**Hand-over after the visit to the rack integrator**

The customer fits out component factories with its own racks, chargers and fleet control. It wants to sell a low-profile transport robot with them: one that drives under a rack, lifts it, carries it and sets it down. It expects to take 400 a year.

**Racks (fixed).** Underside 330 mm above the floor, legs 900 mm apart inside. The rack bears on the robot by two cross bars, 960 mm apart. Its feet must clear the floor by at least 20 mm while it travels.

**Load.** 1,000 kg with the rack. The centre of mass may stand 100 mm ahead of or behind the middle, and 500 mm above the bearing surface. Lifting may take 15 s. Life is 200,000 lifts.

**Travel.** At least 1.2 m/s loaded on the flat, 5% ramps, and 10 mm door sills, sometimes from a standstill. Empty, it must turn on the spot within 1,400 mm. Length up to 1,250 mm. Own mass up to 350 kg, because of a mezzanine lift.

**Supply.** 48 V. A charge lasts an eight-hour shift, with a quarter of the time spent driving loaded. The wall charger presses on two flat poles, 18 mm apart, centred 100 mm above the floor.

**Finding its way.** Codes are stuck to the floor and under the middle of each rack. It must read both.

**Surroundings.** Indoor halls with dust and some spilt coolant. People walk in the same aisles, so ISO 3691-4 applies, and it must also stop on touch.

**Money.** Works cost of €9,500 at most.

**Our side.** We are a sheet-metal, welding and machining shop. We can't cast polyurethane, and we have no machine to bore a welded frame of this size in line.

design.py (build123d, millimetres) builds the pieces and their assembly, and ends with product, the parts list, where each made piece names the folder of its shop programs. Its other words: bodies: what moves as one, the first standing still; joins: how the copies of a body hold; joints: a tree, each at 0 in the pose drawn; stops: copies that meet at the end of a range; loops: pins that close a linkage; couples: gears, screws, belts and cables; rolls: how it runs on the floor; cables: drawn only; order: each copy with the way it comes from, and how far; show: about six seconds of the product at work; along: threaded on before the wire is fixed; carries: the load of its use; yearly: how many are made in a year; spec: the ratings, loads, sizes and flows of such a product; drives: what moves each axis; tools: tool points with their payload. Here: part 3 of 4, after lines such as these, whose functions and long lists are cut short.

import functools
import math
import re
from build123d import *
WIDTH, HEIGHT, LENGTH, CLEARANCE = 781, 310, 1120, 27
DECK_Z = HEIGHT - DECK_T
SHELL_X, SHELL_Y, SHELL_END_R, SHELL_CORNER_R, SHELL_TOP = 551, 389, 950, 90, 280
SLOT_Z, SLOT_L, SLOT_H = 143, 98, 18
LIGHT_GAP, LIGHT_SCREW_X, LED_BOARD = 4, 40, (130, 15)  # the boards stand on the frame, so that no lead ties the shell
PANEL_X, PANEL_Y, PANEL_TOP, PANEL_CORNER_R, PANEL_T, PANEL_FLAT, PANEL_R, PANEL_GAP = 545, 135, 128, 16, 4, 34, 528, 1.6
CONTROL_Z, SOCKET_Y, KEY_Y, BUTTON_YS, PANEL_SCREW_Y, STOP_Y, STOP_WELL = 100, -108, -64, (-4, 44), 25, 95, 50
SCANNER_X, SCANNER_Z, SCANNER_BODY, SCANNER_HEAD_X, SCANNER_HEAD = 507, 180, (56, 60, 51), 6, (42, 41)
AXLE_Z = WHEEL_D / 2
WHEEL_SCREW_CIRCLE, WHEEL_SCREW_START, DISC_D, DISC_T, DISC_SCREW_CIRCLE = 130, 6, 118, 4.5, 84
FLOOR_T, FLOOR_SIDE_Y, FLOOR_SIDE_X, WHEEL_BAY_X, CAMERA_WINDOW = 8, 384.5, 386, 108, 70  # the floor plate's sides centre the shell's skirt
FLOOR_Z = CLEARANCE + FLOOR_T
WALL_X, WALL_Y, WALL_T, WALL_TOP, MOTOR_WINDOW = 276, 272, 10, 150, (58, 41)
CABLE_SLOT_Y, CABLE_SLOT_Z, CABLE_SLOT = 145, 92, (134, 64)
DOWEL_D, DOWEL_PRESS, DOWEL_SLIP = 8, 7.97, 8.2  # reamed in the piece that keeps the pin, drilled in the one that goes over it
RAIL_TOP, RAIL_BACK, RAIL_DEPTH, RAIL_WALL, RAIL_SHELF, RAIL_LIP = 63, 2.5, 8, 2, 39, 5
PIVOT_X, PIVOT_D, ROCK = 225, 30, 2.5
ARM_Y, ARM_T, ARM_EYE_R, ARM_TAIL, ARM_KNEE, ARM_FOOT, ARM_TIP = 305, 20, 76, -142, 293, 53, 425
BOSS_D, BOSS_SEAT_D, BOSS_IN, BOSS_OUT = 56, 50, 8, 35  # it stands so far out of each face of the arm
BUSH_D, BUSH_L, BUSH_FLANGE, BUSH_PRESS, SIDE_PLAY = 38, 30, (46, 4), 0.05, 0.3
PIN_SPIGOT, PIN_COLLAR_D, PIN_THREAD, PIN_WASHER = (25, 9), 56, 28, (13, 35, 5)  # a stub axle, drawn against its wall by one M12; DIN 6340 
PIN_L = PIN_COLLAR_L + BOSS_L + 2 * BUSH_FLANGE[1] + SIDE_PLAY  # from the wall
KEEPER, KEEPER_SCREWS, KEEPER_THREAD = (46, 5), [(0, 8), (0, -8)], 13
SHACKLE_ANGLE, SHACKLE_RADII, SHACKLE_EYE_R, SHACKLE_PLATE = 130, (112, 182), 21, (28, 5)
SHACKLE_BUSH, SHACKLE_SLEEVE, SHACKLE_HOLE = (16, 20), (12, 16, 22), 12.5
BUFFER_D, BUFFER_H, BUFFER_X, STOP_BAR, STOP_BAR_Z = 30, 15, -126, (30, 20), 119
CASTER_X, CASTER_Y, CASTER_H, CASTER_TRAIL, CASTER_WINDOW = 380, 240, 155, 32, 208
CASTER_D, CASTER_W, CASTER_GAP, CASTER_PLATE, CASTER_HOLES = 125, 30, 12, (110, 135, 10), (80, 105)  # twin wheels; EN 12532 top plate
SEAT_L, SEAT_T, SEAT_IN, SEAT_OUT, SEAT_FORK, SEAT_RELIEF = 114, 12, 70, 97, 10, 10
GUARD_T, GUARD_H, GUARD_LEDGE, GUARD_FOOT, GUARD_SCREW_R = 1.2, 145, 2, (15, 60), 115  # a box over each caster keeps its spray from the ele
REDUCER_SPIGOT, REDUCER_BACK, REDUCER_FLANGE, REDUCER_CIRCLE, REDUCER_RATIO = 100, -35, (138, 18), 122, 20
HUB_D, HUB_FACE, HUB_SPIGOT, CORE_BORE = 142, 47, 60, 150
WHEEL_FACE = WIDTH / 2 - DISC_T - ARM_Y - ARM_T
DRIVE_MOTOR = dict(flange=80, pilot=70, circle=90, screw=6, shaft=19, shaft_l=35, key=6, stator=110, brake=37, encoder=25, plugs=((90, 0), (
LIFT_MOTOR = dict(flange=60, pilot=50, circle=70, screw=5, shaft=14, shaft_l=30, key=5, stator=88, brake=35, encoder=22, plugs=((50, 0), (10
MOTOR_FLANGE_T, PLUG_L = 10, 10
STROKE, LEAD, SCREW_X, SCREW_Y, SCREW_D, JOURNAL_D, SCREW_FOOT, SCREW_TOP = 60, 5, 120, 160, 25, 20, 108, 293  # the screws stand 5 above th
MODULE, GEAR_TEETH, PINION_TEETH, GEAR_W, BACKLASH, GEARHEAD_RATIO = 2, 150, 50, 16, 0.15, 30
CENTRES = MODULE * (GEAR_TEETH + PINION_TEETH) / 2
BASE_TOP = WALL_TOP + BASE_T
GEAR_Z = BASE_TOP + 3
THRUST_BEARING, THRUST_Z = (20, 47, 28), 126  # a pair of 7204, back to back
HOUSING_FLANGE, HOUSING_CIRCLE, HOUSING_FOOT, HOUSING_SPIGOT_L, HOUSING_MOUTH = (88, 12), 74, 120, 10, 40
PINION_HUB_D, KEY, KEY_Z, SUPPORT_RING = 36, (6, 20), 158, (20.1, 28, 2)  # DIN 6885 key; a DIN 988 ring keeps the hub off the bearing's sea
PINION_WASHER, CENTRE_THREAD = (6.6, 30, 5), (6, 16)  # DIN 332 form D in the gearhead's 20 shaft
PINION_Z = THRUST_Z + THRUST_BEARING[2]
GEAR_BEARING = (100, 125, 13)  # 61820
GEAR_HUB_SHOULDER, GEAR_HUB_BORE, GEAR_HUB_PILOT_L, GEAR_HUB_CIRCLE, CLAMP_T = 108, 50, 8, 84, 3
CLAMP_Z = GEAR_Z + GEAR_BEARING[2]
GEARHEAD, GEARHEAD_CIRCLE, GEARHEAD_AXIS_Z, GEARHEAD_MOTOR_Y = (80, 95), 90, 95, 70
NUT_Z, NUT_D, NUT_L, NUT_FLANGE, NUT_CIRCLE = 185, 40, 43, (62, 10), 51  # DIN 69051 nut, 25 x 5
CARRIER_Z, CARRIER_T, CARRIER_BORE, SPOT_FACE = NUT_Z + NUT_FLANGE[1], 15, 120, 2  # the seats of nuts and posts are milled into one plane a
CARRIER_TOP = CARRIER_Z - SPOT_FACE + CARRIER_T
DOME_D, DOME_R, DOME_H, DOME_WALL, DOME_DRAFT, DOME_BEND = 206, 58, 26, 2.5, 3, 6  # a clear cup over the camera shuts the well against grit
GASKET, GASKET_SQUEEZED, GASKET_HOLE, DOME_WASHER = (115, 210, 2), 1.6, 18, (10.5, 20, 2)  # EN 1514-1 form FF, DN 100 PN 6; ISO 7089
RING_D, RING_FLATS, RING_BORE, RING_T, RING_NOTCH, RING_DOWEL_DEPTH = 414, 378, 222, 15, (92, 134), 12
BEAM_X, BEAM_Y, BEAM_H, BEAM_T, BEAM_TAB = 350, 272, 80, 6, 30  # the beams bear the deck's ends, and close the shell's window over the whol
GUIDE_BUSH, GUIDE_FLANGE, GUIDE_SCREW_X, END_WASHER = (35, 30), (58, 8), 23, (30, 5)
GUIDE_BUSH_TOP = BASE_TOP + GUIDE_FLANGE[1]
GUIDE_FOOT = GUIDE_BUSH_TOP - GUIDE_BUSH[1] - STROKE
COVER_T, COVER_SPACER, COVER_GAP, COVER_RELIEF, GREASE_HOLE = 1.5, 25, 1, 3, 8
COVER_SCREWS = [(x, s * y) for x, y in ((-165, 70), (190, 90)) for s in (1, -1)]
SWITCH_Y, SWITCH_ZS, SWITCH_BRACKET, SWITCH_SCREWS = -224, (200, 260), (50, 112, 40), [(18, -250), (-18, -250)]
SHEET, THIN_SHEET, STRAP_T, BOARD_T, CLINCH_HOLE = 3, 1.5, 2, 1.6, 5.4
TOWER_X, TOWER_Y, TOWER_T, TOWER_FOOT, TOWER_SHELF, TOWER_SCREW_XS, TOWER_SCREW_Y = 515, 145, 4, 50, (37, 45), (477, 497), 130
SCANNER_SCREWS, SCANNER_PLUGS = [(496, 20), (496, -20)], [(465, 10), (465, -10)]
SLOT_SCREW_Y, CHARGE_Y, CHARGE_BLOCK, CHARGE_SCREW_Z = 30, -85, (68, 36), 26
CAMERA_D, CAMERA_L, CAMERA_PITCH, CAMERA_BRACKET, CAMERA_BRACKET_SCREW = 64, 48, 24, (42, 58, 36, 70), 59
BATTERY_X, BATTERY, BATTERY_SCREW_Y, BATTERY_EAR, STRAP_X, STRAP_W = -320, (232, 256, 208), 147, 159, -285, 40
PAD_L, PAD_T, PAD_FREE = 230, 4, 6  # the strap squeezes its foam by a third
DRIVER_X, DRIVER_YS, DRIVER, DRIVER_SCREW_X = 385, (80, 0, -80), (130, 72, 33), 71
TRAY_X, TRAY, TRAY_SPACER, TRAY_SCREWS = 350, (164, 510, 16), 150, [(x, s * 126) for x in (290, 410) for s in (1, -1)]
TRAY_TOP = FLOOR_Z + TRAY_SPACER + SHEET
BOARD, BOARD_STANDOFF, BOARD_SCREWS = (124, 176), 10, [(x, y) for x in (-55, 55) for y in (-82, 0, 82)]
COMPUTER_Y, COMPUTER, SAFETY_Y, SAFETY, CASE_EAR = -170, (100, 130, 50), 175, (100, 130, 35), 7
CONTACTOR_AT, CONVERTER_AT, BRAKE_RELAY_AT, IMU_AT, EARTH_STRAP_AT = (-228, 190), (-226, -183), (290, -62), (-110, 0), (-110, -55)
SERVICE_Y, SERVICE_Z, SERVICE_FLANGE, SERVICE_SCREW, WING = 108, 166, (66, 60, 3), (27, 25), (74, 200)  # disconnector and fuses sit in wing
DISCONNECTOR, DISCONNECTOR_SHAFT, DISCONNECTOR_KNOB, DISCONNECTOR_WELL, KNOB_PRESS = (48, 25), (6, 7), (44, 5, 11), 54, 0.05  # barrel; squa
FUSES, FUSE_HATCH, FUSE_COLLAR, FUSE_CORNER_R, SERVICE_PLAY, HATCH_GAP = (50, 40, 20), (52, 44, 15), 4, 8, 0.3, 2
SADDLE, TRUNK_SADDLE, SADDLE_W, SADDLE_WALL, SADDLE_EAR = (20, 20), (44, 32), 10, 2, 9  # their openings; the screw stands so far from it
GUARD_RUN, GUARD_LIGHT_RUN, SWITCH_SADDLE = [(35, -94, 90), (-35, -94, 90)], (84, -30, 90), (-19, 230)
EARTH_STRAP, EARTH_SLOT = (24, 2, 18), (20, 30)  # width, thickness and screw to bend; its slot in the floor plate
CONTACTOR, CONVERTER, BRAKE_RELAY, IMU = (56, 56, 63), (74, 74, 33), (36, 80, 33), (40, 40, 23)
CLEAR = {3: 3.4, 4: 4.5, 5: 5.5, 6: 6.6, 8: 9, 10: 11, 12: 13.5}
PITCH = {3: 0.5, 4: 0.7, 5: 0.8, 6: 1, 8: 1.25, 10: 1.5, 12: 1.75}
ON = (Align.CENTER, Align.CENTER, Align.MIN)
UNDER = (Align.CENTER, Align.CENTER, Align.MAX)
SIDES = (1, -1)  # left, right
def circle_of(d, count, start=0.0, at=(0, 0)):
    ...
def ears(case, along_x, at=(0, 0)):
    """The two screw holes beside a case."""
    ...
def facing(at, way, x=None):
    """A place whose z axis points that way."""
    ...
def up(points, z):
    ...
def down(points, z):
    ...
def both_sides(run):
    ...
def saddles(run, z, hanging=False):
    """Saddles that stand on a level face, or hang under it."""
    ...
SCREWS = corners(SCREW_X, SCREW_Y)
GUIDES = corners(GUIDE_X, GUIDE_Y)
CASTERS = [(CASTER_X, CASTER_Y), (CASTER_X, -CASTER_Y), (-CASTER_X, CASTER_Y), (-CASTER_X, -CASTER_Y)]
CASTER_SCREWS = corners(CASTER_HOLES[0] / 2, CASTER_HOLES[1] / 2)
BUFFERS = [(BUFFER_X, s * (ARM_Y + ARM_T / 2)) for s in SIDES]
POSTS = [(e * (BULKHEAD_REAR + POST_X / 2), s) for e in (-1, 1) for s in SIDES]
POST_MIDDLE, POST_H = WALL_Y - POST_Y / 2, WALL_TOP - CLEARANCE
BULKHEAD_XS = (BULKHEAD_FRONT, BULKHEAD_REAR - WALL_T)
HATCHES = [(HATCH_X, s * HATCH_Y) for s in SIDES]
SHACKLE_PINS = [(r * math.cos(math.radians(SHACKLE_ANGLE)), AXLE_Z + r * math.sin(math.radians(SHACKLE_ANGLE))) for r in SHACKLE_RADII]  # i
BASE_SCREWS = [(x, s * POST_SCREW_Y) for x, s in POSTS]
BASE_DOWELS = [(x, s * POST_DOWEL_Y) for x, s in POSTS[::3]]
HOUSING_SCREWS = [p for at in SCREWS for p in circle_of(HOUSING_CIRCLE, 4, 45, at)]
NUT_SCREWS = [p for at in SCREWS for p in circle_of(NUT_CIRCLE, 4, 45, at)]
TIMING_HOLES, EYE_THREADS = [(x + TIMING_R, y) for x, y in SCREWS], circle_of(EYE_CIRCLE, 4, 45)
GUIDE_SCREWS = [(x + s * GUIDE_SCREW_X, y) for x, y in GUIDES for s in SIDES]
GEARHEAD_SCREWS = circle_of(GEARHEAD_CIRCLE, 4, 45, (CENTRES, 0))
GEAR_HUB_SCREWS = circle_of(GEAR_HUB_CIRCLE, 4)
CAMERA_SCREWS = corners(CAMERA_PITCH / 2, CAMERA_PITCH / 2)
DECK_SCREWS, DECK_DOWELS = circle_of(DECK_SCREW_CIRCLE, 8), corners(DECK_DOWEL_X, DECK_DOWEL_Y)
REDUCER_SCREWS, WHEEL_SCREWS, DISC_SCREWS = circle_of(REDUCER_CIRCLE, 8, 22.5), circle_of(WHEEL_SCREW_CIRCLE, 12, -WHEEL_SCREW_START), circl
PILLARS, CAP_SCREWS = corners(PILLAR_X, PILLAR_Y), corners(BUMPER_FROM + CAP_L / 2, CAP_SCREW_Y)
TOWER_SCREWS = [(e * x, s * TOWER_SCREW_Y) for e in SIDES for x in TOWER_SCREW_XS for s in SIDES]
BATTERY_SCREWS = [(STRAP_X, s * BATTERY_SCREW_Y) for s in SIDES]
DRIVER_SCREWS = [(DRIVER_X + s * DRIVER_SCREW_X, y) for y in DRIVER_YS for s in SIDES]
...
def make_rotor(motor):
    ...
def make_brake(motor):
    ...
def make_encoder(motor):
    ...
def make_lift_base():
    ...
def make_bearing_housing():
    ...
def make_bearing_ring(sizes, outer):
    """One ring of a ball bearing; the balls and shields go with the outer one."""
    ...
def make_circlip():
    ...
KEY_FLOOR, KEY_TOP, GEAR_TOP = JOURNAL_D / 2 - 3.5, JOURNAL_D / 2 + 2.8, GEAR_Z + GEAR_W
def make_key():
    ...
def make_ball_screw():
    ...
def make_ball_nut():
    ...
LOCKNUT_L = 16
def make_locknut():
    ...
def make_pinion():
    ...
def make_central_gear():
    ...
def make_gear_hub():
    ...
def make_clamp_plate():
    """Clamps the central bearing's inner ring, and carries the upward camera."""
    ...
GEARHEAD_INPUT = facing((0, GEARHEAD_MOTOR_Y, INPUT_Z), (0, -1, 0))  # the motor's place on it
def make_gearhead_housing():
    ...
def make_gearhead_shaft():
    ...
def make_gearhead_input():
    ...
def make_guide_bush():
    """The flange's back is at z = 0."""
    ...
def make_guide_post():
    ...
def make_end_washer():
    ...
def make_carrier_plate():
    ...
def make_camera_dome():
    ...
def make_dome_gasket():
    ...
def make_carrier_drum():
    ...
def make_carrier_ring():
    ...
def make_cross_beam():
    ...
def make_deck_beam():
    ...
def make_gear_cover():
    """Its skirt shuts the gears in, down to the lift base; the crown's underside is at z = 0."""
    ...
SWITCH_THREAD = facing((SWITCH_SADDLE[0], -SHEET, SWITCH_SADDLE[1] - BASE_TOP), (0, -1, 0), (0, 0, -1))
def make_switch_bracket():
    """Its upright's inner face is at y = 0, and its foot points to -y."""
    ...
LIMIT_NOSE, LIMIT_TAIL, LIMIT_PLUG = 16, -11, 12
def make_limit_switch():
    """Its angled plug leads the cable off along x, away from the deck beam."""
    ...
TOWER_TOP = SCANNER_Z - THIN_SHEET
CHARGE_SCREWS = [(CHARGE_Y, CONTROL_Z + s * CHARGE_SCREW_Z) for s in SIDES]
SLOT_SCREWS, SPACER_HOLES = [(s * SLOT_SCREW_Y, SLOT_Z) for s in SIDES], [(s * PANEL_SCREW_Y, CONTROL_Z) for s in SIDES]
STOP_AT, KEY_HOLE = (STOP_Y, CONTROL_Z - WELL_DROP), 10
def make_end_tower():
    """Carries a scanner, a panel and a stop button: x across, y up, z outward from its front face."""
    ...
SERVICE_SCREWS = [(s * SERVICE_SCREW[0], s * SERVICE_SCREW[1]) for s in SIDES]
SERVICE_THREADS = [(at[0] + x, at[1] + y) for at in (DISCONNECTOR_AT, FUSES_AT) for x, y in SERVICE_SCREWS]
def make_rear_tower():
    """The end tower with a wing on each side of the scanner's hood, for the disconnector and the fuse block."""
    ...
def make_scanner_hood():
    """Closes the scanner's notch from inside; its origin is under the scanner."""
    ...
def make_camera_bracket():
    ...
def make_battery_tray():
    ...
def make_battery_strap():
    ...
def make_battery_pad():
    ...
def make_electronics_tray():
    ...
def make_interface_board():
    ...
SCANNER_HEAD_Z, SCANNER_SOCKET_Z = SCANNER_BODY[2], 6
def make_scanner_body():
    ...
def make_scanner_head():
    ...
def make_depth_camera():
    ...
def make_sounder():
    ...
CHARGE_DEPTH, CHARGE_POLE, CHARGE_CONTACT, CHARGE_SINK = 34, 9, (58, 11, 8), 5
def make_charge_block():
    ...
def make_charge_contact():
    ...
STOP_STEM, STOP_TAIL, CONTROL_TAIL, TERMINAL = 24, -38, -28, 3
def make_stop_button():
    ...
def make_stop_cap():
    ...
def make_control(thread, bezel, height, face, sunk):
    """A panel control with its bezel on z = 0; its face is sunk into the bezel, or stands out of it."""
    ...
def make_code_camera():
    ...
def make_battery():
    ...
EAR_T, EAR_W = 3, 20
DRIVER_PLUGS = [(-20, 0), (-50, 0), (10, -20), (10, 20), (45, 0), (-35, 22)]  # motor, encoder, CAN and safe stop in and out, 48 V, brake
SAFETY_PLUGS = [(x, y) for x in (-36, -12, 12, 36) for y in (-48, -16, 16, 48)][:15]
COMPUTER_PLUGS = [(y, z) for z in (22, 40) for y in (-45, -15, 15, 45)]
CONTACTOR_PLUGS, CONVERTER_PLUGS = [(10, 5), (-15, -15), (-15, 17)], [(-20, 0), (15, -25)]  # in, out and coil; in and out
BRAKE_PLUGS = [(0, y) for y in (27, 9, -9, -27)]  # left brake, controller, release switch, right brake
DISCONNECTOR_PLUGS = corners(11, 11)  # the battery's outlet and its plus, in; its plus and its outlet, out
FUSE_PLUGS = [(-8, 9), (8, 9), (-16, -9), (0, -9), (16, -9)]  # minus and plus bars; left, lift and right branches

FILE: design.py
def make_case(case, along_x, top_plugs, screws=None):
    """A unit in a case with two screw ears and plugs on top."""
    screws = screws or ears(case, along_x)
    reach = 2 * max(map(abs, screws[0])) + 10
    with BuildPart() as p:
        with BuildSketch():
            RectangleRounded(case[0], case[1], 4)
        extrude(amount=case[2])
        with BuildSketch():
            RectangleRounded(*((reach, EAR_W) if along_x else (EAR_W, reach)), 3)
        extrude(amount=EAR_T)
        holes(screws, CLEAR[4])
        plugs(up(top_plugs, case[2]), 14)
    return p.part


def make_computer():
    length, width, height = COMPUTER
    with BuildPart() as p:
        add(make_case(COMPUTER, True, [(-35, s * 50) for s in SIDES]))
        with Locations(*[(-35, s * 50, height) for s in SIDES]):  # radio antennas
            Cylinder(4, 32, align=ON)
        with GridLocations(0, 10, 1, 8), Locations((0, 0, height)):  # cooling fins
            Box(length, 6, 12, mode=Mode.SUBTRACT)
        plugs([facing((length / 2, y, z), (1, 0, 0)) for y, z in COMPUTER_PLUGS])
    return p.part


def service_flange():
    with BuildSketch() as s:
        RectangleRounded(*SERVICE_FLANGE[:2], 4)
        circles(SERVICE_SCREWS, CLEAR[4])
    return s.sketch


def make_disconnector():
    flange, (d, depth), (side, length) = service_flange(), DISCONNECTOR, DISCONNECTOR_SHAFT
    with BuildPart() as p:
        extrude(flange, amount=SERVICE_FLANGE[2])
        Cylinder(d / 2, depth, align=UNDER)
        with Locations((0, 0, SERVICE_FLANGE[2])):
            Box(side, side, length, align=ON)
        plugs(down(DISCONNECTOR_PLUGS, -depth), 14)
    return p.part


def make_disconnector_knob():
    (d, disc, grip), (side, length) = DISCONNECTOR_KNOB, DISCONNECTOR_SHAFT
    with BuildPart() as p:
        Cylinder(d / 2, disc, align=ON)
        with BuildSketch(Plane.XY.offset(disc)):
            SlotOverall(d - 2, 10, rotation=90)
        extrude(amount=grip)
        Box(side - KNOB_PRESS, side - KNOB_PRESS, length, align=ON, mode=Mode.SUBTRACT)
        holes([facing((5, d / 3, disc + grip / 2), (1, 0, 0))], 6, 10)  # for a padlock
    return p.part


def fuse_collar():
    """The hatch is pushed over it."""
    return RectangleRounded(FUSE_HATCH[0] - 4, FUSE_HATCH[1] - 4, FUSE_CORNER_R - 2)


def make_fuse_block():
    flange, collar, t = service_flange(), fuse_collar(), SERVICE_FLANGE[2]
    with BuildPart() as p:
        extrude(flange, amount=t)
        with BuildSketch():
            RectangleRounded(*FUSES[:2], FUSE_CORNER_R)
        extrude(amount=-FUSES[2])
        extrude(collar, amount=t + FUSE_COLLAR)
        plugs(down(FUSE_PLUGS, -FUSES[2]), 14)
        with Locations(*[(x, 0, t) for x, _ in FUSE_PLUGS[2:]]):  # blade fuses
            Box(5, 19, 7, align=ON)
    return p.part


def make_fuse_hatch():
    (width, height, depth), collar = FUSE_HATCH, fuse_collar()
    with BuildPart() as p:
        with BuildSketch():
            RectangleRounded(width, height, FUSE_CORNER_R)
        extrude(amount=depth - 5)
        extrude(collar, amount=depth - 7, mode=Mode.SUBTRACT)
        with Locations((0, 0, depth - 5)):  # grip
            Box(width - 16, 4, 5, align=ON)
    return p.part


def make_saddle(width, height):
    """Its screw is at the origin, and the cables run along x."""
    reach = SADDLE_EAR + width / 2
    with BuildPart() as p:
        with BuildSketch(Plane.YZ):
            with Locations((reach, height / 2 + SADDLE_WALL)):
                RectangleRounded(width + 2 * SADDLE_WALL, height + 2 * SADDLE_WALL, 3)
                RectangleRounded(width, height, 1, mode=Mode.SUBTRACT)
                Rectangle(1, height, align=(Align.CENTER, Align.MIN), mode=Mode.SUBTRACT)  # the cables are pushed in here
            with Locations((-SADDLE_W / 2, 0)):
                Rectangle(reach, SADDLE_WALL, align=Align.MIN)
        extrude(amount=SADDLE_W / 2, both=True)
        holes([(0, 0)], CLEAR[4])
    return p.part


def make_earth_strap():  # hangs through the floor plate to the ground
    width, t, reach = EARTH_STRAP
    with BuildPart() as p:
        extrude(strip([(-reach, -FLOOR_Z), (-reach, 0), (width / 2, 0)], t, t, Plane.XZ), amount=width / 2, both=True)
        holes([(0, 0)], CLEAR[5])
    return p.part


# ---- Standard fasteners

HEADS = {3: (5.5, 2.5), 4: (7, 3), 5: (8.5, 4), 6: (10, 5), 8: (13, 6), 10: (16, 8), 12: (18, 10)}  # ISO 4762: head and key
BUTTON_HEADS = {3: (5.7, 1.65, 2), 4: (7.6, 2.2, 2.5), 5: (9.5, 2.75, 3), 6: (10.5, 3.3, 4), 10: (17.5, 5.5, 6)}  # ISO 7380: head, height and key
SUNK_KEYS = {5: 3, 6: 4, 8: 5}  # ISO 10642
WAFER_HEAD = (15, 2, 3)  # head, height and key: wide enough for the shell not to creep, and low enough for the loaded deck to clear it


def make_screw(standard, d, length):
    r, tip = d / 2, min(0.12 * d, 0.6)
    if standard == "ISO4762":
        (head, key), top = HEADS[d], d
        points = [(r, 0), (head / 2, 0), (head / 2, 0.9 * d), (head / 2 - 0.1 * d, d)]
    elif standard == "ISO7380":
        head, top, key = BUTTON_HEADS[d]
        points = [(r, 0), (head / 2, 0), (head / 2, 0.15 * top), (0.38 * head, 0.7 * top), (0.22 * head, top)]
    elif standard == "wafer":
        head, top, key = WAFER_HEAD
        points = [(r, 0), (head / 2, 0), (head / 2, top / 2), (head / 2 - top, top)]
    else:
        key, top = SUNK_KEYS[d], 0
        points = [(r, -0.62 * d), (1.12 * d, 0)]
    with BuildPart() as p:
        revolve(section([(0, -length), (r - tip, -length), (r, tip - length), *points, (0, top)]))
        with BuildSketch(Plane.XY.offset(top)):
            RegularPolygon(key / 2, 6, major_radius=False)
        extrude(amount=-0.45 * d if standard != "ISO7380" else -0.6 * top, mode=Mode.SUBTRACT)
    return p.part


CAP_WASHER = (5.3, 10, 1)  # ISO 7089


def make_washer(bore, outside, t):
    with BuildPart() as p:
        Cylinder(outside / 2, t, align=ON)
        holes([(0, 0)], bore)
    return p.part


def make_nut(d, across, height):
    with BuildPart() as p:
        with BuildSketch():
            RegularPolygon(across / 2, 6, major_radius=False)
            Circle(d / 2, mode=Mode.SUBTRACT)
        extrude(amount=height)
    return p.part


SPACER_STUD, SPACER_THREAD = {4: 6, 6: 8}, 12


def make_spacer(d, across, length):
    with BuildPart() as p:
        with BuildSketch():
            RegularPolygon(across / 2, 6, major_radius=False)
        extrude(amount=length)
        Cylinder(d / 2, SPACER_STUD[d], align=UNDER)
        holes([(0, 0, length)], d, SPACER_THREAD)
    return p.part


def make_dowel(d, length):
    with BuildPart() as p:
        Cylinder(d / 2, length, align=ON)
        chamfer(p.edges().filter_by(GeomType.CIRCLE), d / 10)
    return p.part


def make_clinch_nut():
    with BuildPart() as p:
        revolve(section(steps((CLINCH_HOLE, -0.9, 0), (7.9, 0, 2), (4, 2, -0.9))))
    return p.part


def make_standoff():
    with BuildPart() as p:
        revolve(section(steps((4.2, 0, BOARD_STANDOFF), (3, BOARD_STANDOFF, 0))))
    return p.part


# ---- Places

AXLES = [facing((0, s * (ARM_Y + ARM_T), AXLE_Z), (0, s, 0)) for s in SIDES]
DRIVE_MOTORS = [axle * Pos(0, 0, REDUCER_BACK) for axle in AXLES]
PIVOTS = [facing((e * PIVOT_X, s * (WALL_Y + WALL_T), AXLE_Z), (0, s, 0)) for e in SIDES for s in SIDES]  # on the walls: front left and right, rear left and right
BOSSES = [at * Pos(0, 0, ARM_Y + ARM_T - WALL_Y - WALL_T) for at in PIVOTS]
SHACKLE_EYES = [facing((x, s * (ARM_Y + ARM_T / 2), z), (0, s, 0), (x, 0, z - AXLE_Z)) for s in SIDES for x, z in SHACKLE_PINS]
SHACKLE_FACE = SHACKLE_SLEEVE[2] / 2 + SHACKLE_PLATE[1]
CASTER_WHEELS = [(x - CASTER_TRAIL, y + s * CASTER_TWIN, CASTER_D / 2) for x, y in CASTERS for s in SIDES]
LED_BOARDS = [at * facing((0, -LIGHT_GAP - BOARD_T, 0), (0, 1, 0)) for at in LIGHTS]
GEARHEAD_AT = Pos(CENTRES, 0, WALL_TOP)
LIFT_MOTOR_AT = GEARHEAD_AT * GEARHEAD_INPUT
TOWERS = [end * Plane.YZ.offset(TOWER_X).location for end in ENDS]
PANELS = [end * Plane.YZ.offset(PANEL_X).location for end in ENDS]
CAMERA_Z, BOARD_Z, BATTERY_Z = FLOOR_Z + CAMERA_BRACKET[1], TRAY_TOP - SHEET + BOARD_STANDOFF, FLOOR_Z + STRAP_T
LIMITS = [facing((0, SWITCH_Y, z), (0, 1, 0), outlet) for z, outlet in zip(SWITCH_ZS, ((1, 0, 0), (0, 0, -1)))]
DOME_Z = CARRIER_TOP + GASKET_SQUEEZED
HOODS = [end * Pos(SCANNER_X, 0, TOWER_TOP) for end in ENDS]
ON_GUARDS = [guard * at for s, at in zip(SIDES, saddles(both_sides([GUARD_LIGHT_RUN]), GUARD_T)) for guard in GUARDS[s]]
ON_REAR_GUARDS = [GUARDS[s][1] * at for s in SIDES for at in saddles([(x, s * y, s * bearing) for x, y, bearing in GUARD_RUN], GUARD_T)]

UNDER_HOODS = [hood * at for hood in HOODS for at in saddles(HOOD_SADDLES, 0, True)]
UNDER_TRAY = [Pos(TRAY_X, 0) * at for at in saddles(TRAY_SADDLES, TRAY_TOP - SHEET, True)]
SADDLES = [*saddles(FLOOR_SADDLES, FLOOR_Z), *ON_GUARDS, *UNDER_HOODS, Pos(0, SWITCH_Y, BASE_TOP) * SWITCH_THREAD]
TRUNK_SADDLES = [*saddles(BASE_SADDLES, BASE_TOP), *ON_REAR_GUARDS, *UNDER_TRAY]
SADDLE_NUTS = [at * Pos(0, 0, -t) for places, t in ((ON_GUARDS, GUARD_T), (ON_REAR_GUARDS, GUARD_T), (UNDER_HOODS, THIN_SHEET), (UNDER_TRAY, SHEET)) for at in places]
FLIP = Rot(180, 0, 0)


def upright(side, inner, t):
    """A plate drawn in x and z that stands with its inner face that far from the middle."""
    return Plane.XZ.offset(-inner - t if side > 0 else inner).location


def meshed(x, y):
    """The place of a pinion at x, y, turned so that its teeth lie in the central gear's gaps, with its keyway as nearly forward as they allow."""
    angle = math.degrees(math.atan2(y, x))
    return Pos(x, y, 0) * Rot(0, 0, math.remainder(angle + 180 + (angle * GEAR_TEETH - 180) / PINION_TEETH, 360 / PINION_TEETH))


SPINDLES = [meshed(x, y) for x, y in [*SCREWS, (CENTRES, 0)]]  # four screws, then the gearhead
SMALL_NUT, LARGE_NUT = (16, 19, 4), (22, 27, 5)


def behind_panel(panel, y, nut):
    """A nut's corners bear on the hollow side of the bow."""
    return panel * on_panel(y, -nut[1] ** 2 / (6 * PANEL_R) * (abs(y) > PANEL_FLAT)) * FLIP


if __name__ == "__main__":
    cap_screw, button_screw, sunk_screw = (functools.cache(functools.partial(make_screw, standard)) for standard in ("ISO4762", "ISO7380", "ISO10642"))
    side_wall, bulkhead, corner_post, shell_pillar, hatch_plug = make_side_wall(), make_bulkhead(), make_corner_post(), make_shell_pillar(), make_hatch_plug()
    grommet, rocker_buffer, pivot_pin, keeper_plate = make_grommet(), make_rocker_buffer(), make_pivot_pin(), make_keeper_plate()
    rocker_arm, rear_arm, rocker_boss, caster_seat, pivot_bush = make_rocker_arm(), make_rear_arm(), make_rocker_boss(), make_caster_seat(), make_pivot_bush()
    shackle_plate, shackle_sleeve, shackle_nut = make_shackle_plate(), make_sleeve(*SHACKLE_SLEEVE), make_nut(12, 18, 10.8)
    shackle_bush, pivot_washer = make_sleeve(SHACKLE_BUSH[0] + 0.06, SHACKLE_BUSH[1] + BUSH_PRESS, ARM_T), make_washer(*PIN_WASHER)
    support_ring, cross_beam, deck_beam, light_bracket = make_washer(*SUPPORT_RING), make_cross_beam(), make_deck_beam(), make_light_bracket()
    caster_plate, caster_fork, caster_wheel = make_caster_plate(), make_caster_fork(), make_caster_wheel()
    reducer_housing, reducer_output, reducer_sun = make_reducer_housing(), make_reducer_output(), make_reducer_sun()
    drive_stator, drive_rotor, drive_key, drive_brake, drive_encoder = (make(DRIVE_MOTOR) for make in (make_stator, make_rotor, make_motor_key, make_brake, make_encoder))
    wheel_core, tread, hub_disc = make_wheel_core(), make_tread(), make_hub_disc()
    bearing_housing, thrust_outer, thrust_inner, circlip = make_bearing_housing(), make_bearing_ring(THRUST_BEARING, True), make_bearing_ring(THRUST_BEARING, False), make_circlip()
    ball_screw, ball_nut, locknut, key, pinion = make_ball_screw(), make_ball_nut(), make_locknut(), make_key(), make_pinion()
    guide_bush, guide_post, end_washer, limit_switch, code_camera = make_guide_bush(), make_guide_post(), make_end_washer(), make_limit_switch(), make_code_camera()
    scanner_hood, scanner_body, scanner_head = make_scanner_hood(), make_scanner_body(), make_scanner_head()
    stop_button, stop_cap, charge_contact, push_button = make_stop_button(), make_stop_cap(), make_charge_contact(), make_control(16, 19, 2, 14, 1)
    bumper_rail, contact_edge, end_cap, light_guide, led_board = make_bumper_rail(), make_contact_edge(), make_end_cap(), make_light_guide(), make_led_board()
    servo_driver = make_case(DRIVER, True, DRIVER_PLUGS, [(s * DRIVER_SCREW_X, 0) for s in SIDES])
    small_nut, large_nut, limit_nut, clinch_nut, standoff = make_nut(*SMALL_NUT), make_nut(*LARGE_NUT), make_nut(12, 18, 6), make_clinch_nut(), make_standoff()
    cover_spacer, tray_spacer, panel_spacer = make_spacer(6, 10, COVER_SPACER), make_spacer(6, 10, TRAY_SPACER), make_spacer(4, 7, PANEL_X - TOWER_X)
    shell_screw, cap_washer, cable_saddle, trunk_saddle = make_screw("wafer", 5, 12), make_washer(*CAP_WASHER), make_saddle(*SADDLE), make_saddle(*TRUNK_SADDLE)
    stop_bar, bumper_upstand, front_pillar, rear_pillar, shell_bearer = make_stop_bar(), make_bumper_upstand(), make_front_pillar(), make_rear_pillar(), make_shell_bearer()
    left_caster_guard, right_caster_guard, dome_washer = make_left_caster_guard(), make_right_caster_guard(), make_washer(*DOME_WASHER)
    base_dowel, deck_dowel = make_dowel(DOWEL_D, 24), make_dowel(DOWEL_D, 20)

    assembly = Compound(children=[
        Pos(0, 0, CLEARANCE) * make_floor_plate(),  # Floor plate-1
        *[upright(s, WALL_Y, WALL_T) * side_wall for s in SIDES],  # Side wall
        *[Plane.YZ.offset(x).location * bulkhead for x in BULKHEAD_XS],  # Bulkhead
        *[Pos(x, s * POST_MIDDLE, CLEARANCE) * Rot(0, 0, 90 - 90 * s) * corner_post for x, s in POSTS],  # Corner post
        *[facing((BUFFER_X, s * WALL_Y, STOP_BAR_Z + STOP_BAR[1] / 2), (0, s, 0)) * stop_bar for s in SIDES],  # Stop bar
        *[end * bumper_upstand for end in ENDS],  # Bumper upstand
        *[at * shell_pillar for at in up(PILLARS, FLOOR_Z)],  # Shell pillar
        *[at * rear_pillar for at in up(REAR_PILLARS, FLOOR_Z)],  # Rear pillar
        *[at * front_pillar for at in up(FRONT_PILLARS, BASE_TOP)],  # Front pillar
        *[at * sunk_screw(8, 20) for at in down(PILLARS + REAR_PILLARS, CLEARANCE) + down(FRONT_PILLARS, WALL_TOP)],  # Pillar screw
        *[at * hatch_plug for at in up(HATCHES, CLEARANCE)],  # Hatch plug
        *[facing((x + WALL_T / 2, s * CABLE_SLOT_Y, CABLE_SLOT_Z), (1, 0, 0)) * grommet for x in BULKHEAD_XS for s in SIDES],  # Grommet
        *[at * rocker_buffer for at in up(BUFFERS, FLOOR_Z) + down(BUFFERS, STOP_BAR_Z)],  # Rocker buffer
        *[at * pivot_pin for at in PIVOTS],  # Pivot pin
        *[at * Pos(0, 0, -WALL_T) * FLIP * pivot_washer for at in PIVOTS],  # Pivot washer
        *[at * Pos(0, 0, -WALL_T - PIN_WASHER[2]) * FLIP * cap_screw(12, 30) for at in PIVOTS],  # Pivot screw
        *[at * Pos(0, 0, PIN_L) * keeper_plate for at in PIVOTS],  # Keeper plate
        *[pivot * at * cap_screw(6, 16) for pivot in PIVOTS for at in up(KEEPER_SCREWS, PIN_L + KEEPER[1])],  # Keeper screw

        *[upright(s, ARM_Y, ARM_T) * rocker_arm for s in SIDES],  # Rocker arm
        *[upright(s, ARM_Y, ARM_T) * rear_arm for s in SIDES],  # Rear arm
        *[at * rocker_boss for at in BOSSES],  # Rocker boss
        *[end * Pos(CASTER_X, s * CASTER_Y, CASTER_H + SEAT_T * (s < 0)) * Rot(90 - 90 * s, 0, 0) * caster_seat for end, sides in zip(ENDS, (SIDES, SIDES[::-1])) for s in sides],  # Caster seat
        *[boss * at * pivot_bush for boss in BOSSES for at in (Pos(0, 0, BOSS_OUT), Pos(0, 0, BOSS_BACK) * FLIP)],  # Pivot bush
        *[at * shackle_bush for at in SHACKLE_EYES],  # Shackle bush
        *[at * shackle_sleeve for at in SHACKLE_EYES],  # Shackle sleeve
        *[at * Pos(SHACKLE_L / 2, 0, z) * shackle_plate for at in SHACKLE_EYES[::2] for z in (SHACKLE_SLEEVE[2] / 2, -SHACKLE_FACE)],  # Shackle plate
        *[at * Pos(0, 0, SHACKLE_FACE) * cap_screw(12, 45) for at in SHACKLE_EYES],  # Shackle bolt
        *[at * Pos(0, 0, -SHACKLE_FACE) * FLIP * shackle_nut for at in SHACKLE_EYES],  # Shackle nut
        *[at * caster_plate for at in up(CASTERS, 0)],  # Caster plate
        *[at * caster_fork for at in up(CASTERS, 0)],  # Caster fork
        *[facing(at, (0, 1, 0)) * caster_wheel for at in CASTER_WHEELS],  # Caster wheel
        *[Pos(*caster) * at * cap_screw(10, 20) for caster in CASTERS for at in down(CASTER_SCREWS, CASTER_UNDER)],  # Caster screw
        *[at * left_caster_guard for at in GUARDS[1]],  # Left caster guard
        *[at * right_caster_guard for at in GUARDS[-1]],  # Right caster guard
        *[at * cap_screw(4, 8) for at in up(GUARD_THREADS, FLOOR_Z + GUARD_T)],  # Guard screw

        *[axle * reducer_housing for axle in AXLES],  # Reducer housing
        *[axle * reducer_output for axle in AXLES],  # Reducer output
        *[axle * reducer_sun for axle in AXLES],  # Reducer sun
        *[axle * at * cap_screw(8, 35) for axle in AXLES for at in down(REDUCER_SCREWS, -ARM_T)],  # Reducer screw
        *[at * drive_stator for at in DRIVE_MOTORS],  # Drive stator
        *[at * drive_rotor for at in DRIVE_MOTORS],  # Drive rotor
        *[at * drive_key for at in DRIVE_MOTORS],  # Drive key
        *[at * drive_brake for at in DRIVE_MOTORS],  # Drive brake
        *[at * drive_encoder for at in DRIVE_MOTORS],  # Drive encoder
        *[motor * at * cap_screw(6, 20) for motor in DRIVE_MOTORS for at in down(motor_screws(DRIVE_MOTOR), -MOTOR_FLANGE_T)],  # Drive motor screw
        *[axle * wheel_core for axle in AXLES],  # Wheel core
        *[axle * tread for axle in AXLES],  # Tread
        *[axle * at * cap_screw(5, 20) for axle in AXLES for at in up(WHEEL_SCREWS, WHEEL_FACE - WHEEL_COUNTERBORE[1])],  # Wheel screw
        *[axle * Pos(0, 0, WHEEL_FACE) * hub_disc for axle in AXLES],  # Hub disc
        *[axle * at * sunk_screw(5, 16) for axle in AXLES for at in up(DISC_SCREWS, WHEEL_FACE + DISC_T)],  # Disc screw

        Pos(0, 0, WALL_TOP) * make_lift_base(),  # Lift base-1
        *[at * base_dowel for at in up(BASE_DOWELS, BASE_TOP - 24)],  # Base dowel
        *[at * cap_screw(10, 30) for at in up(BASE_SCREWS, BASE_TOP)],  # Base screw
        *[at * bearing_housing for at in up(SCREWS, WALL_TOP)],  # Bearing housing
        *[at * cap_screw(6, 20) for at in down(HOUSING_SCREWS, WALL_TOP - HOUSING_FLANGE[1])],  # Housing screw
        *[at * thrust_outer for at in up(SCREWS, THRUST_Z)],  # Thrust bearing outer
        *[at * thrust_inner for at in up(SCREWS, THRUST_Z)],  # Thrust bearing inner
        *[at * circlip for at in up(SCREWS, PINION_Z)],  # Circlip
        *[at * ball_screw for at in SPINDLES[:4]],  # Ball screw
        *[at * ball_nut for at in up(SCREWS, NUT_Z)],  # Ball nut
        *[at * locknut for at in up(SCREWS, THRUST_Z - LOCKNUT_L)],  # Locknut
        *[at * key for at in SPINDLES],  # Key
        *[at * Pos(0, 0, GEAR_Z) * pinion for at in SPINDLES],  # Pinion
        *[at * Pos(0, 0, PINION_Z) * support_ring for at in SPINDLES],  # Support ring
        Pos(0, 0, BASE_TOP) * make_gear_hub(),  # Gear hub-1
        Pos(0, 0, GEAR_Z) * make_bearing_ring(GEAR_BEARING, False),  # Gear bearing inner-1
        Pos(0, 0, GEAR_Z) * make_bearing_ring(GEAR_BEARING, True),  # Gear bearing outer-1
        Pos(0, 0, GEAR_Z) * make_central_gear(),  # Central gear-1
        Pos(0, 0, CLAMP_Z) * make_clamp_plate(),  # Clamp plate-1
        *[at * cap_screw(6, 30) for at in up(GEAR_HUB_SCREWS, CLAMP_Z + CLAMP_T)],  # Clamp screw
        GEARHEAD_AT * make_gearhead_housing(),  # Gearhead housing-1
        SPINDLES[4] * Pos(0, 0, WALL_TOP) * make_gearhead_shaft(),  # Gearhead shaft-1
        LIFT_MOTOR_AT * make_gearhead_input(),  # Gearhead input-1
        *[at * sunk_screw(6, 25) for at in up(GEARHEAD_SCREWS, BASE_TOP)],  # Gearhead screw
        LIFT_MOTOR_AT * make_stator(LIFT_MOTOR),  # Lift stator-1
        LIFT_MOTOR_AT * make_rotor(LIFT_MOTOR),  # Lift rotor-1
        LIFT_MOTOR_AT * make_motor_key(LIFT_MOTOR),  # Lift key-1
        LIFT_MOTOR_AT * make_brake(LIFT_MOTOR),  # Lift brake-1
        LIFT_MOTOR_AT * make_encoder(LIFT_MOTOR),  # Lift encoder-1
        *[LIFT_MOTOR_AT * at * cap_screw(5, 20) for at in down(motor_screws(LIFT_MOTOR), -MOTOR_FLANGE_T)],  # Lift motor screw
        Pos(CENTRES, 0, GEAR_TOP) * make_washer(*PINION_WASHER),  # Pinion washer-1
        Pos(CENTRES, 0, GEAR_TOP + PINION_WASHER[2]) * button_screw(6, 16),  # Pinion screw-1
        *[at * guide_bush for at in up(GUIDES, BASE_TOP)],  # Guide bush
        *[at * cap_screw(6, 16) for at in up(GUIDE_SCREWS, GUIDE_BUSH_TOP)],  # Bush screw
        *[at * cover_spacer for at in up(COVER_SCREWS, BASE_TOP)],  # Cover spacer
        Pos(0, 0, BASE_TOP + COVER_SPACER) * make_gear_cover(),  # Gear cover-1
        *[at * button_screw(6, 10) for at in up(COVER_SCREWS, BASE_TOP + COVER_SPACER + COVER_T)],  # Cover screw
        Pos(0, SWITCH_Y, BASE_TOP) * make_switch_bracket(),  # Switch bracket-1
        *[at * cap_screw(6, 12) for at in up(SWITCH_SCREWS, BASE_TOP + SHEET)],  # Switch bracket screw
        *[at * limit_switch for at in LIMITS],  # Limit switch
        *[at * Pos(0, 0, z) * limit_nut for at in LIMITS for z in (0, -SHEET - 6)],  # Limit nut

        *[at * guide_post for at in up(GUIDES, CARRIER_Z)],  # Guide post
        *[at * end_washer for at in up(GUIDES, CARRIER_TOP) + down(GUIDES, GUIDE_FOOT)],  # Post washer
        *[at * cap_screw(10, 25) for at in up(GUIDES, CARRIER_TOP + END_WASHER[1]) + down(GUIDES, GUIDE_FOOT - END_WASHER[1])],  # Post screw
        Pos(0, 0, CARRIER_Z - SPOT_FACE) * make_carrier_plate(),  # Carrier plate-1
        Pos(0, 0, CARRIER_TOP) * make_carrier_drum(),  # Carrier drum-1
        Pos(0, 0, DECK_Z - RING_T) * make_carrier_ring(),  # Carrier ring-1
        *[end * Pos(0, 0, DECK_Z) * Plane.YZ.offset(RING_FLATS / 2).location * cross_beam for end in ENDS],  # Cross beam
        *[Pos(0, 0, DECK_Z) * upright(s, BEAM_Y, BEAM_T) * deck_beam for s in SIDES],  # Deck beam
        *[at * cap_screw(6, 20) for at in up(NUT_SCREWS, CARRIER_TOP)],  # Nut screw
        Pos(0, 0, CARRIER_TOP) * make_dome_gasket(),  # Dome gasket-1
        Pos(0, 0, DOME_Z) * make_camera_dome(),  # Camera dome-1
        *[at * dome_washer for at in up(EYE_THREADS, DOME_Z + DOME_WALL)],  # Dome washer
        *[at * button_screw(10, 16) for at in up(EYE_THREADS, DOME_Z + DOME_WALL + DOME_WASHER[2])],  # Dome screw
        *[at * deck_dowel for at in up(DECK_DOWELS, DECK_Z - RING_DOWEL_DEPTH)],  # Deck dowel
        Pos(0, 0, DECK_Z) * make_deck(),  # Deck-1
        *[at * sunk_screw(8, 25) for at in up(DECK_SCREWS, HEIGHT)],  # Deck screw

        *[at * code_camera for at in up([(0, 0)], CLAMP_Z + CLAMP_T) + down([(0, 0)], CAMERA_Z)],  # Code camera
        *[at * cap_screw(4, 10) for at in down(CAMERA_SCREWS, CLAMP_Z) + up(CAMERA_SCREWS, CAMERA_Z + STRAP_T)],  # Camera screw
        Pos(0, 0, CAMERA_Z) * make_camera_bracket(),  # Camera bracket-1
        *[at * cap_screw(5, 10) for at in up(BRACKET_SCREWS, FLOOR_Z + STRAP_T)],  # Camera bracket screw
        Pos(BATTERY_X, 0, FLOOR_Z) * make_battery_tray(),  # Battery tray-1
        Pos(BATTERY_X, 0, BATTERY_Z) * make_battery(),  # Battery-1
        Pos(STRAP_X, 0, BATTERY_Z + BATTERY[2] + PAD_T) * make_battery_strap(),  # Battery strap-1
        Pos(STRAP_X, 0, BATTERY_Z + BATTERY[2] + PAD_T) * make_battery_pad(),  # Battery pad-1
        *[at * cap_screw(6, 12) for at in up(BATTERY_SCREWS, BATTERY_Z + STRAP_T)],  # Battery screw
        Pos(*CONTACTOR_AT, FLOOR_Z) * make_case(CONTACTOR, False, CONTACTOR_PLUGS),  # Safety contactor-1
        Pos(*CONVERTER_AT, FLOOR_Z) * make_case(CONVERTER, False, CONVERTER_PLUGS),  # Converter-1
        Pos(*BRAKE_RELAY_AT, FLOOR_Z) * make_case(BRAKE_RELAY, False, BRAKE_PLUGS),  # Brake relay-1
        Pos(*IMU_AT, FLOOR_Z) * make_case(IMU, True, [(0, 0)]),  # Inertial unit-1
        *[Pos(DRIVER_X, y, FLOOR_Z) * servo_driver for y in DRIVER_YS],  # Servo driver
        *[at * cap_screw(4, 10) for at in up(CASE_SCREWS + DRIVER_SCREWS, FLOOR_Z + EAR_T)],  # Case screw
        Pos(*EARTH_STRAP_AT, FLOOR_Z) * make_earth_strap(),  # Antistatic strap-1
        Pos(*EARTH_STRAP_AT, FLOOR_Z + EARTH_STRAP[1]) * button_screw(5, 10),  # Earth screw-1
        *[at * cable_saddle for at in SADDLES],  # Cable saddle
        *[at * trunk_saddle for at in TRUNK_SADDLES],  # Trunk saddle
        *[at * Pos(0, 0, SADDLE_WALL) * cap_screw(4, 8) for at in SADDLES + TRUNK_SADDLES],  # Saddle screw
        *[at * FLIP * clinch_nut for at in SADDLE_NUTS],  # Saddle nut
        *[at * tray_spacer for at in up(TRAY_SCREWS, FLOOR_Z)],  # Tray spacer
        Pos(TRAY_X, 0, TRAY_TOP - SHEET) * make_electronics_tray(),  # Electronics tray-1
        *[at * cap_screw(6, 12) for at in up(TRAY_SCREWS, TRAY_TOP)],  # Tray screw
        *[Pos(TRAY_X, 0) * at * clinch_nut for at in down(TRAY_CASE_SCREWS, TRAY_TOP - SHEET)],  # Clinch nut
        *[Pos(TRAY_X, 0) * at * standoff for at in up(BOARD_SCREWS, TRAY_TOP - SHEET)],  # Standoff
        Pos(TRAY_X, 0, BOARD_Z) * make_interface_board(),  # Interface board-1
        *[Pos(TRAY_X, 0) * at * cap_screw(3, 8) for at in up(BOARD_SCREWS, BOARD_Z + BOARD_T)],  # Board screw
        Pos(TRAY_X, COMPUTER_Y, TRAY_TOP) * make_computer(),  # Navigation computer-1
        Pos(TRAY_X, SAFETY_Y, TRAY_TOP) * make_case(SAFETY, True, SAFETY_PLUGS),  # Safety controller-1
        *[Pos(TRAY_X, 0) * at * cap_screw(4, 8) for at in up(TRAY_CASE_SCREWS, TRAY_TOP + EAR_T)],  # Controller screw

        TOWERS[0] * make_end_tower(),  # End tower-1
        TOWERS[1] * make_rear_tower(),  # Rear tower-1
        *[at * cap_screw(6, 12) for at in up(TOWER_SCREWS, FLOOR_Z + TOWER_T)],  # Tower screw
        *[at * scanner_hood for at in HOODS],  # Scanner hood
        *[end * Pos(SCANNER_X, 0, SCANNER_Z) * scanner_body for end in ENDS],  # Scanner body
        *[end * Pos(SCANNER_X + SCANNER_HEAD_X, 0, SCANNER_Z + SCANNER_HEAD_Z) * scanner_head for end in ENDS],  # Scanner head
        *[end * at * cap_screw(5, 12) for end in ENDS for at in down(SCANNER_SCREWS, TOWER_TOP - TOWER_T)],  # Scanner screw
        TOWERS[0] * Pos(0, SLOT_Z) * make_depth_camera(),  # Depth camera-1
        TOWERS[1] * Pos(0, SLOT_Z) * make_sounder(),  # Sounder-1
        *[tower * at * cap_screw(4, 10) for tower in TOWERS for at in down(SLOT_SCREWS, -TOWER_T)],  # Slot screw
        TOWERS[1] * Pos(CHARGE_Y, CONTROL_Z) * make_charge_block(),  # Charge block-1
        TOWERS[1] * Pos(CHARGE_Y, CONTROL_Z + CHARGE_POLE, CHARGE_DEPTH - CHARGE_SINK) * charge_contact,  # Plus contact-1
        TOWERS[1] * Pos(CHARGE_Y, CONTROL_Z - CHARGE_POLE, CHARGE_DEPTH - CHARGE_SINK) * charge_contact,  # Minus contact-1
        *[TOWERS[1] * at * cap_screw(4, 10) for at in down(CHARGE_SCREWS, -TOWER_T)],  # Charge screw
        TOWERS[1] * Pos(*DISCONNECTOR_AT) * make_disconnector(),  # Disconnector-1
        TOWERS[1] * Pos(*DISCONNECTOR_AT, SERVICE_FLANGE[2]) * make_disconnector_knob(),  # Disconnector knob-1
        TOWERS[1] * Pos(*FUSES_AT) * make_fuse_block(),  # Fuse block-1
        TOWERS[1] * Pos(*FUSES_AT, SERVICE_FLANGE[2]) * make_fuse_hatch(),  # Fuse hatch-1
        *[TOWERS[1] * at * button_screw(4, 8) for at in up(SERVICE_THREADS, SERVICE_FLANGE[2])],  # Service screw
        *[tower * Pos(*STOP_AT) * stop_button for tower in TOWERS],  # Stop button
        *[tower * Pos(*STOP_AT, STOP_STEM) * stop_cap for tower in TOWERS],  # Stop cap
        *[tower * Pos(*STOP_AT, -TOWER_T) * FLIP * large_nut for tower in TOWERS],  # Stop nut
        *[tower * at * panel_spacer for tower in TOWERS for at in up(SPACER_HOLES, 0)],  # Panel spacer
        PANELS[0] * make_control_panel(),  # Control panel-1
        PANELS[1] * make_rear_panel(),  # Rear panel-1
        *[panel * at * button_screw(4, 10) for panel in PANELS for at in up(SPACER_HOLES, PANEL_T)],  # Panel screw
        PANELS[0] * on_panel(SOCKET_Y, PANEL_T) * make_control(22, 31, 4, 24, -0.5),  # Service socket-1
        PANELS[0] * on_panel(KEY_Y, PANEL_T) * make_control(22, 31, 4, 22, -0.5),  # Main switch-1
        *[PANELS[0] * on_panel(y, PANEL_T) * push_button for y in BUTTON_YS],  # Push button
        PANELS[1] * on_panel(BUTTON_YS[0], PANEL_T) * make_control(16, 19, 5, 14, -0.5),  # Release switch-1

        PANELS[1] * on_panel(BUTTON_YS[1], PANEL_T) * make_control(16, 19, 5, 12, 4),  # Rescue socket-1
        *[behind_panel(PANELS[0], y, LARGE_NUT) * large_nut for y in (SOCKET_Y, KEY_Y)],  # Switch nut
        *[behind_panel(panel, y, SMALL_NUT) * small_nut for panel in PANELS for y in BUTTON_YS],  # Button nut

        *[end * bumper_rail for end in ENDS],  # Bumper rail
        *[end * at * Pos(0, 0, RAIL_BACK) * button_screw(4, 8) for end in ENDS for at in RAIL_SCREWS],  # Rail screw
        *[end * contact_edge for end in ENDS],  # Contact edge
        *[Pos(x, y, CLEARANCE) * Rot(0, 0, 180 * (y < 0)) * Pos(0, -CAP_HOLE_Y) * end_cap for x, y in CAP_SCREWS],  # End cap
        *[at * cap_washer for at in up(CAP_SCREWS, CLEARANCE + CAP[2])],  # End cap washer
        *[at * cap_screw(5, 40) for at in up(CAP_SCREWS, CLEARANCE + CAP[2] + CAP_WASHER[2])],  # End cap screw
        Pos(0, 0, 0) * make_shell(),  # Shell-1
        *[end * facing((BEARER_X, 0, BEARER_TOP), (0, 1, 0)) * shell_bearer for end in ENDS],  # Shell bearer
        *[at * shell_screw for at in up(SHELL_SCREWS, SHELL_TOP)],  # Shell screw
        *[at * light_guide for at in LIGHTS],  # Light guide
        *[at * light_bracket for at in LIGHT_BRACKETS],  # Light bracket
        *[at * cap_screw(4, 10) for at in up(LIGHT_FEET, FLOOR_Z + STRAP_T)],  # Light bracket screw
        *[at * led_board for at in LED_BOARDS],  # LED board
        *[at * Pos(s * LIGHT_SCREW_X, 0, BOARD_T) * button_screw(3, 4) for at in LED_BOARDS for s in SIDES],  # Light screw
    ])


# ---- The product


def named(name, first=1, last=None):
    return [f"{name}-{k}" for k in range(first, (last or first) + 1)]


def share(name, k, each):
    """The copies that belong to the k-th of several like groups."""
    return named(name, (k - 1) * each + 1, k * each)


def one(k, *names):
    return [f"{name}-{k}" for name in names]


def made(name, material, finish, **more):
    return {name: {"folder": name.lower().replace(" ", "_"), "material": material, "finish": finish, **more}}


def bought(what, parts, **more):
    """One unit; parts gives each piece's finish, grams and, if it has any, threads."""
    return {name: {"bought": what, "finish": finish, "grams": grams, **({"threads": threads} if threads else {}), **more} for name, (finish, grams, *threads) in parts.items()}


def standard(what, *names, **more):
    return {name: {"bought": what, **more} for name in names}


def thread(d, place, length, male=False, pitch=None):
    return {"male": male, "d": d, "pitch": pitch or PITCH[d], "from": list(place.position), "to": list((place * Pos(0, 0, -length)).position)}


def threads(d, places, length):
    return [thread(d, at, length) for at in places]


def spacer_threads(d, length):
    return thread(d, Pos(), SPACER_STUD[d], True), thread(d, Pos(0, 0, length), SPACER_THREAD)


def put(copies, way=None, travel=0, **more):
    return {"put": copies, **({"from": list(way), "travel": travel} if way else {}), **more}


def group(name, steps, way, travel):
    return [{"group": name, "steps": steps}, put([f"@{name}"], way, travel)]


def hinge(name, on, at, axis, **more):
    return {"name": name, "type": "hinge", "on": on, "moves": name, "at": list(at), "axis": list(axis), **more}


def z_of(place):
    return tuple(Plane(place).z_dir)


ABOVE, BELOW, ACROSS = (0, 0, 1), (0, 0, -1), (0, 1, 0)
HANDS = [(1, "left", 1), (2, "right", -1)]
STEEL, STRONG_STEEL = "mild steel S235", "structural steel S355"
FRAME_PAINT, BLACK_PAINT, BLACK, ALLOY, BRIGHT = "dark grey paint", "#1c1d20 paint", "#18191b plastic", "aluminium", "steel"
DRIVE_PARTS, LIFT_PARTS = ("Drive stator", "Drive rotor", "Drive brake", "Drive encoder"), ("Lift stator", "Lift rotor", "Lift brake", "Lift encoder")

PIECES = {
    **{k: v for name in ("Bulkhead", "Corner post", "Stop bar", "Rocker arm", "Rear arm", "Rocker boss", "Caster seat") for k, v in made(name, STEEL, FRAME_PAINT).items()},
    **{k: v for name in ("Floor plate", "Side wall", "Bumper upstand") for k, v in made(name, STRONG_STEEL, FRAME_PAINT).items()},
    **{k: v for name in ("Carrier plate", "Carrier ring", "Cross beam", "Deck beam", "End tower", "Rear tower") for k, v in made(name, STRONG_STEEL, BLACK_PAINT).items()},
    **made("Carrier drum", STEEL, BLACK_PAINT),
    **{k: v for name in ("Scanner hood", "Gear cover", "Camera bracket", "Battery tray", "Battery strap", "Switch bracket", "Light bracket", "Clamp plate") for k, v in made(name, "steel DC01", BLACK_PAINT).items()},
    **{k: v for name in ("Control panel", "Rear panel") for k, v in made(name, STRONG_STEEL, "#35363a paint").items()},
    **{k: v for name in ("Lift base", "Bearing housing", "Gear hub") for k, v in made(name, STEEL, "blackened steel").items()},
    **made("Keeper plate", STEEL, "zinc steel"),
    **{k: v for name in ("Shell pillar", "Front pillar", "Rear pillar") for k, v in made(name, STEEL, "zinc steel").items()},
    **made("Shackle plate", STRONG_STEEL, "zinc steel"),
    **made("Pivot pin", "steel C45", "blackened steel"),
    **made("Guide post", "steel C45", "chrome"),
    **made("Pinion", "case-hardening steel 16MnCr5", BRIGHT),
    **made("Central gear", "alloy steel 42CrMo4", BRIGHT),
    **made("Wheel core", "cast iron", "#222326 paint"),
    **made("Tread", "TPU", "#222326 plastic"),
    **made("Hub disc", "aluminium 6061-T6", "#626366 paint"),
    **made("Deck", "aluminium 6061-T6", "#47484c paint"),
    **made("Shell", "ABS", "#2b5ca8 paint"),
    **made("Light guide", "PC", "#1fd2ff plastic"),
    **made("Bumper rail", "aluminium 6063-T6", "black anodised aluminium"),
    **made("End cap", "acetal (POM)", "#2a2b2e plastic"),
    **{k: v for name in ("Electronics tray", "Left caster guard", "Right caster guard") for k, v in made(name, "aluminium 5052-H32", ALLOY).items()},
    **made("Shell bearer", "aluminium 6063-T6", ALLOY),
    **made("Camera dome", "PC", "clear"),
    **made("Interface board", "FR4", "green plastic"),
    **made("LED board", "FR4", "white plastic"),
    **bought("planetary wheel hub reducer 20:1, 100 N m rated and 160 peak, 8 kN radial, tapered output bearings, lip seal", {
        "Reducer housing": ("blackened steel", 3300, *threads(8, up(REDUCER_SCREWS, REDUCER_FLANGE[1]), REDUCER_FLANGE[1]), *threads(6, down(motor_screws(DRIVE_MOTOR), REDUCER_BACK), 14)),
        "Reducer output": (BRIGHT, 2900, *threads(5, up(WHEEL_SCREWS, HUB_FACE), 15)), "Reducer sun": (BRIGHT, 300)}),
    **bought("servo motor 48 V 750 W, 2.4 N m rated and 7.2 peak, 3000 rpm rated and 3500 top, 80 flange, with 24 V 4 N m power-off brake and two-channel safety encoder", {
        "Drive stator": (BLACK_PAINT, 1900), "Drive rotor": (BRIGHT, 950), "Drive brake": (ALLOY, 700), "Drive encoder": (BLACK, 150)}),
    **bought("servo motor 48 V 400 W 3000 rpm 1.27 N m, 60 flange, with 24 V 1.5 N m power-off brake and 1000-line encoder", {
        "Lift stator": (BLACK_PAINT, 900), "Lift rotor": (BRIGHT, 430), "Lift brake": (ALLOY, 380), "Lift encoder": (BLACK, 90)}),
    **bought("right-angle planetary gearbox 30:1, size 80, 60 N m, keyed 20 shaft with DIN 332 M6 centre thread", {
        "Gearhead housing": (ALLOY, 2300, *threads(6, up(circle_of(GEARHEAD_CIRCLE, 4, 45), 0), 14), *threads(5, [GEARHEAD_INPUT * at for at in down(motor_screws(LIFT_MOTOR), 0)], 14)),
        "Gearhead shaft": (BRIGHT, 1150, thread(CENTRE_THREAD[0], Pos(0, 0, GEAR_TOP - WALL_TOP - 0.5), CENTRE_THREAD[1])), "Gearhead input": (BRIGHT, 180)}),
    **bought("rolled ball screw 25 x 5 with wipers, its end machined and its nut's flange tapped to order, thread timed to keyway and flange holes within 10 degrees", {
        "Ball screw": (BRIGHT, 610, thread(JOURNAL_D, Pos(0, 0, THRUST_Z + 1), THRUST_Z + 1 - SCREW_FOOT, True, 1)), "Ball nut": (BRIGHT, 370, *threads(6, up(circle_of(NUT_CIRCLE, 4, 45), NUT_FLANGE[1]), NUT_FLANGE[1]))}),
    **bought("angular-contact ball bearing 7204, sealed matched pair, 20 x 47 x 28", {"Thrust bearing outer": (BRIGHT, 150), "Thrust bearing inner": (BRIGHT, 70)}),
    **bought("ball bearing 61820-2RS C3, 100 x 125 x 13", {"Gear bearing outer": (BRIGHT, 200), "Gear bearing inner": (BRIGHT, 120)}),
    **bought("twin-wheel swivel caster, kingpinless, two crowned polyurethane wheels 125 x 30 on ball bearings, 700 kg, holes 105 x 80", {
        "Caster plate": ("zinc steel", 1450), "Caster fork": ("zinc steel", 1300), "Caster wheel": (BLACK, 1000)}),
    **bought("oil-less bronze bush, ISO 4379 form C, 16 x 20 x 20", {"Shackle bush": ("bronze", 20)}, material="phosphor bronze"),
    **bought("hardened inner ring IR 12 x 16 x 22", {"Shackle sleeve": (BRIGHT, 15)}),
    **bought("heavy washer DIN 6340, 13 x 35 x 5", {"Pivot washer": ("blackened steel", 32)}),
    **bought("support ring DIN 988, 20 x 28 x 2", {"Support ring": (BRIGHT, 5)}),
    **bought("blind grommet for a 110 hole in 8 mm plate", {"Hatch plug": ("black rubber", 45)}, material="rubber EPDM"),
    **bought("flanged oil-less bronze bush, ISO 4379 form F, 30 x 38 x 30", {"Pivot bush": ("bronze", 130)}, material="phosphor bronze"),
    **bought("flanged oil-less bronze guide bush 25 x 35 x 30", {"Guide bush": ("bronze", 230)}, material="phosphor bronze"),
    **bought("polyurethane buffer 30 x 15, 90 Shore A, 2 kN/mm, with M6 stud", {"Rocker buffer": ("black rubber", 20, thread(6, Pos(), FLOOR_T, True))}),
    **bought("edge grommet for 10 mm plate", {"Grommet": ("black rubber", 14)}, material="rubber EPDM"),
    **bought("circlip DIN 472, 47 x 1.75", {"Circlip": ("blackened steel", 7)}, flexible=True, material="spring steel"),
    **bought("self-locking bearing locknut M20x1", {"Locknut": ("blackened steel", 45, thread(JOURNAL_D, Pos(0, 0, LOCKNUT_L), LOCKNUT_L, pitch=1))}),
    **bought("parallel key DIN 6885 A 6 x 6 x 20", {"Key": (BRIGHT, 5)}),
    **bought("motor shaft key DIN 6885 A 6 x 6 x 20", {"Drive key": (BRIGHT, 5)}),
    **bought("motor shaft key DIN 6885 A 5 x 5 x 20", {"Lift key": (BRIGHT, 4)}),
    **bought("heavy washer 10.5 x 30 x 5", {"Post washer": ("zinc steel", 24)}),
    **bought("shaft-end washer 6.6 x 30 x 5", {"Pinion washer": ("zinc steel", 26)}),
    **bought("flat gasket EN 1514-1 FF, DN 100 PN 6, 2 thick", {"Dome gasket": ("black rubber", 55)}, material="rubber EPDM"),
    **bought("wafer-head socket screw M5x12, head 15 x 2", {"Shell screw": ("zinc steel", 4, thread(5, Pos(), 12, True))}),
    **bought("hexagon spacer M6 x 25", {"Cover spacer": ("zinc steel", 16, *spacer_threads(6, COVER_SPACER))}),
    **bought("hexagon spacer M6 x 150", {"Tray spacer": ("zinc steel", 100, *spacer_threads(6, TRAY_SPACER))}),
    **bought("hexagon spacer M4 x 30", {"Panel spacer": ("zinc steel", 10, *spacer_threads(4, PANEL_X - TOWER_X))}),
    **bought("inductive safety sensor M12x1, 24 V, 4 mm, PL d, two safety outputs, with angled plug", {"Limit switch": ("nickel", 25, thread(12, Pos(0, 0, LIMIT_NOSE), LIMIT_NOSE - LIMIT_TAIL, True, 1))}),
    **bought("laser scanner 270 degrees, 24 V 4 W, two safety outputs, switched field sets and Ethernet", {
        "Scanner body": ("#85868a paint", 200, *threads(5, down([(x - SCANNER_X, y) for x, y in SCANNER_SCREWS], 0), 10)), "Scanner head": ("#23252b plastic", 50)}),
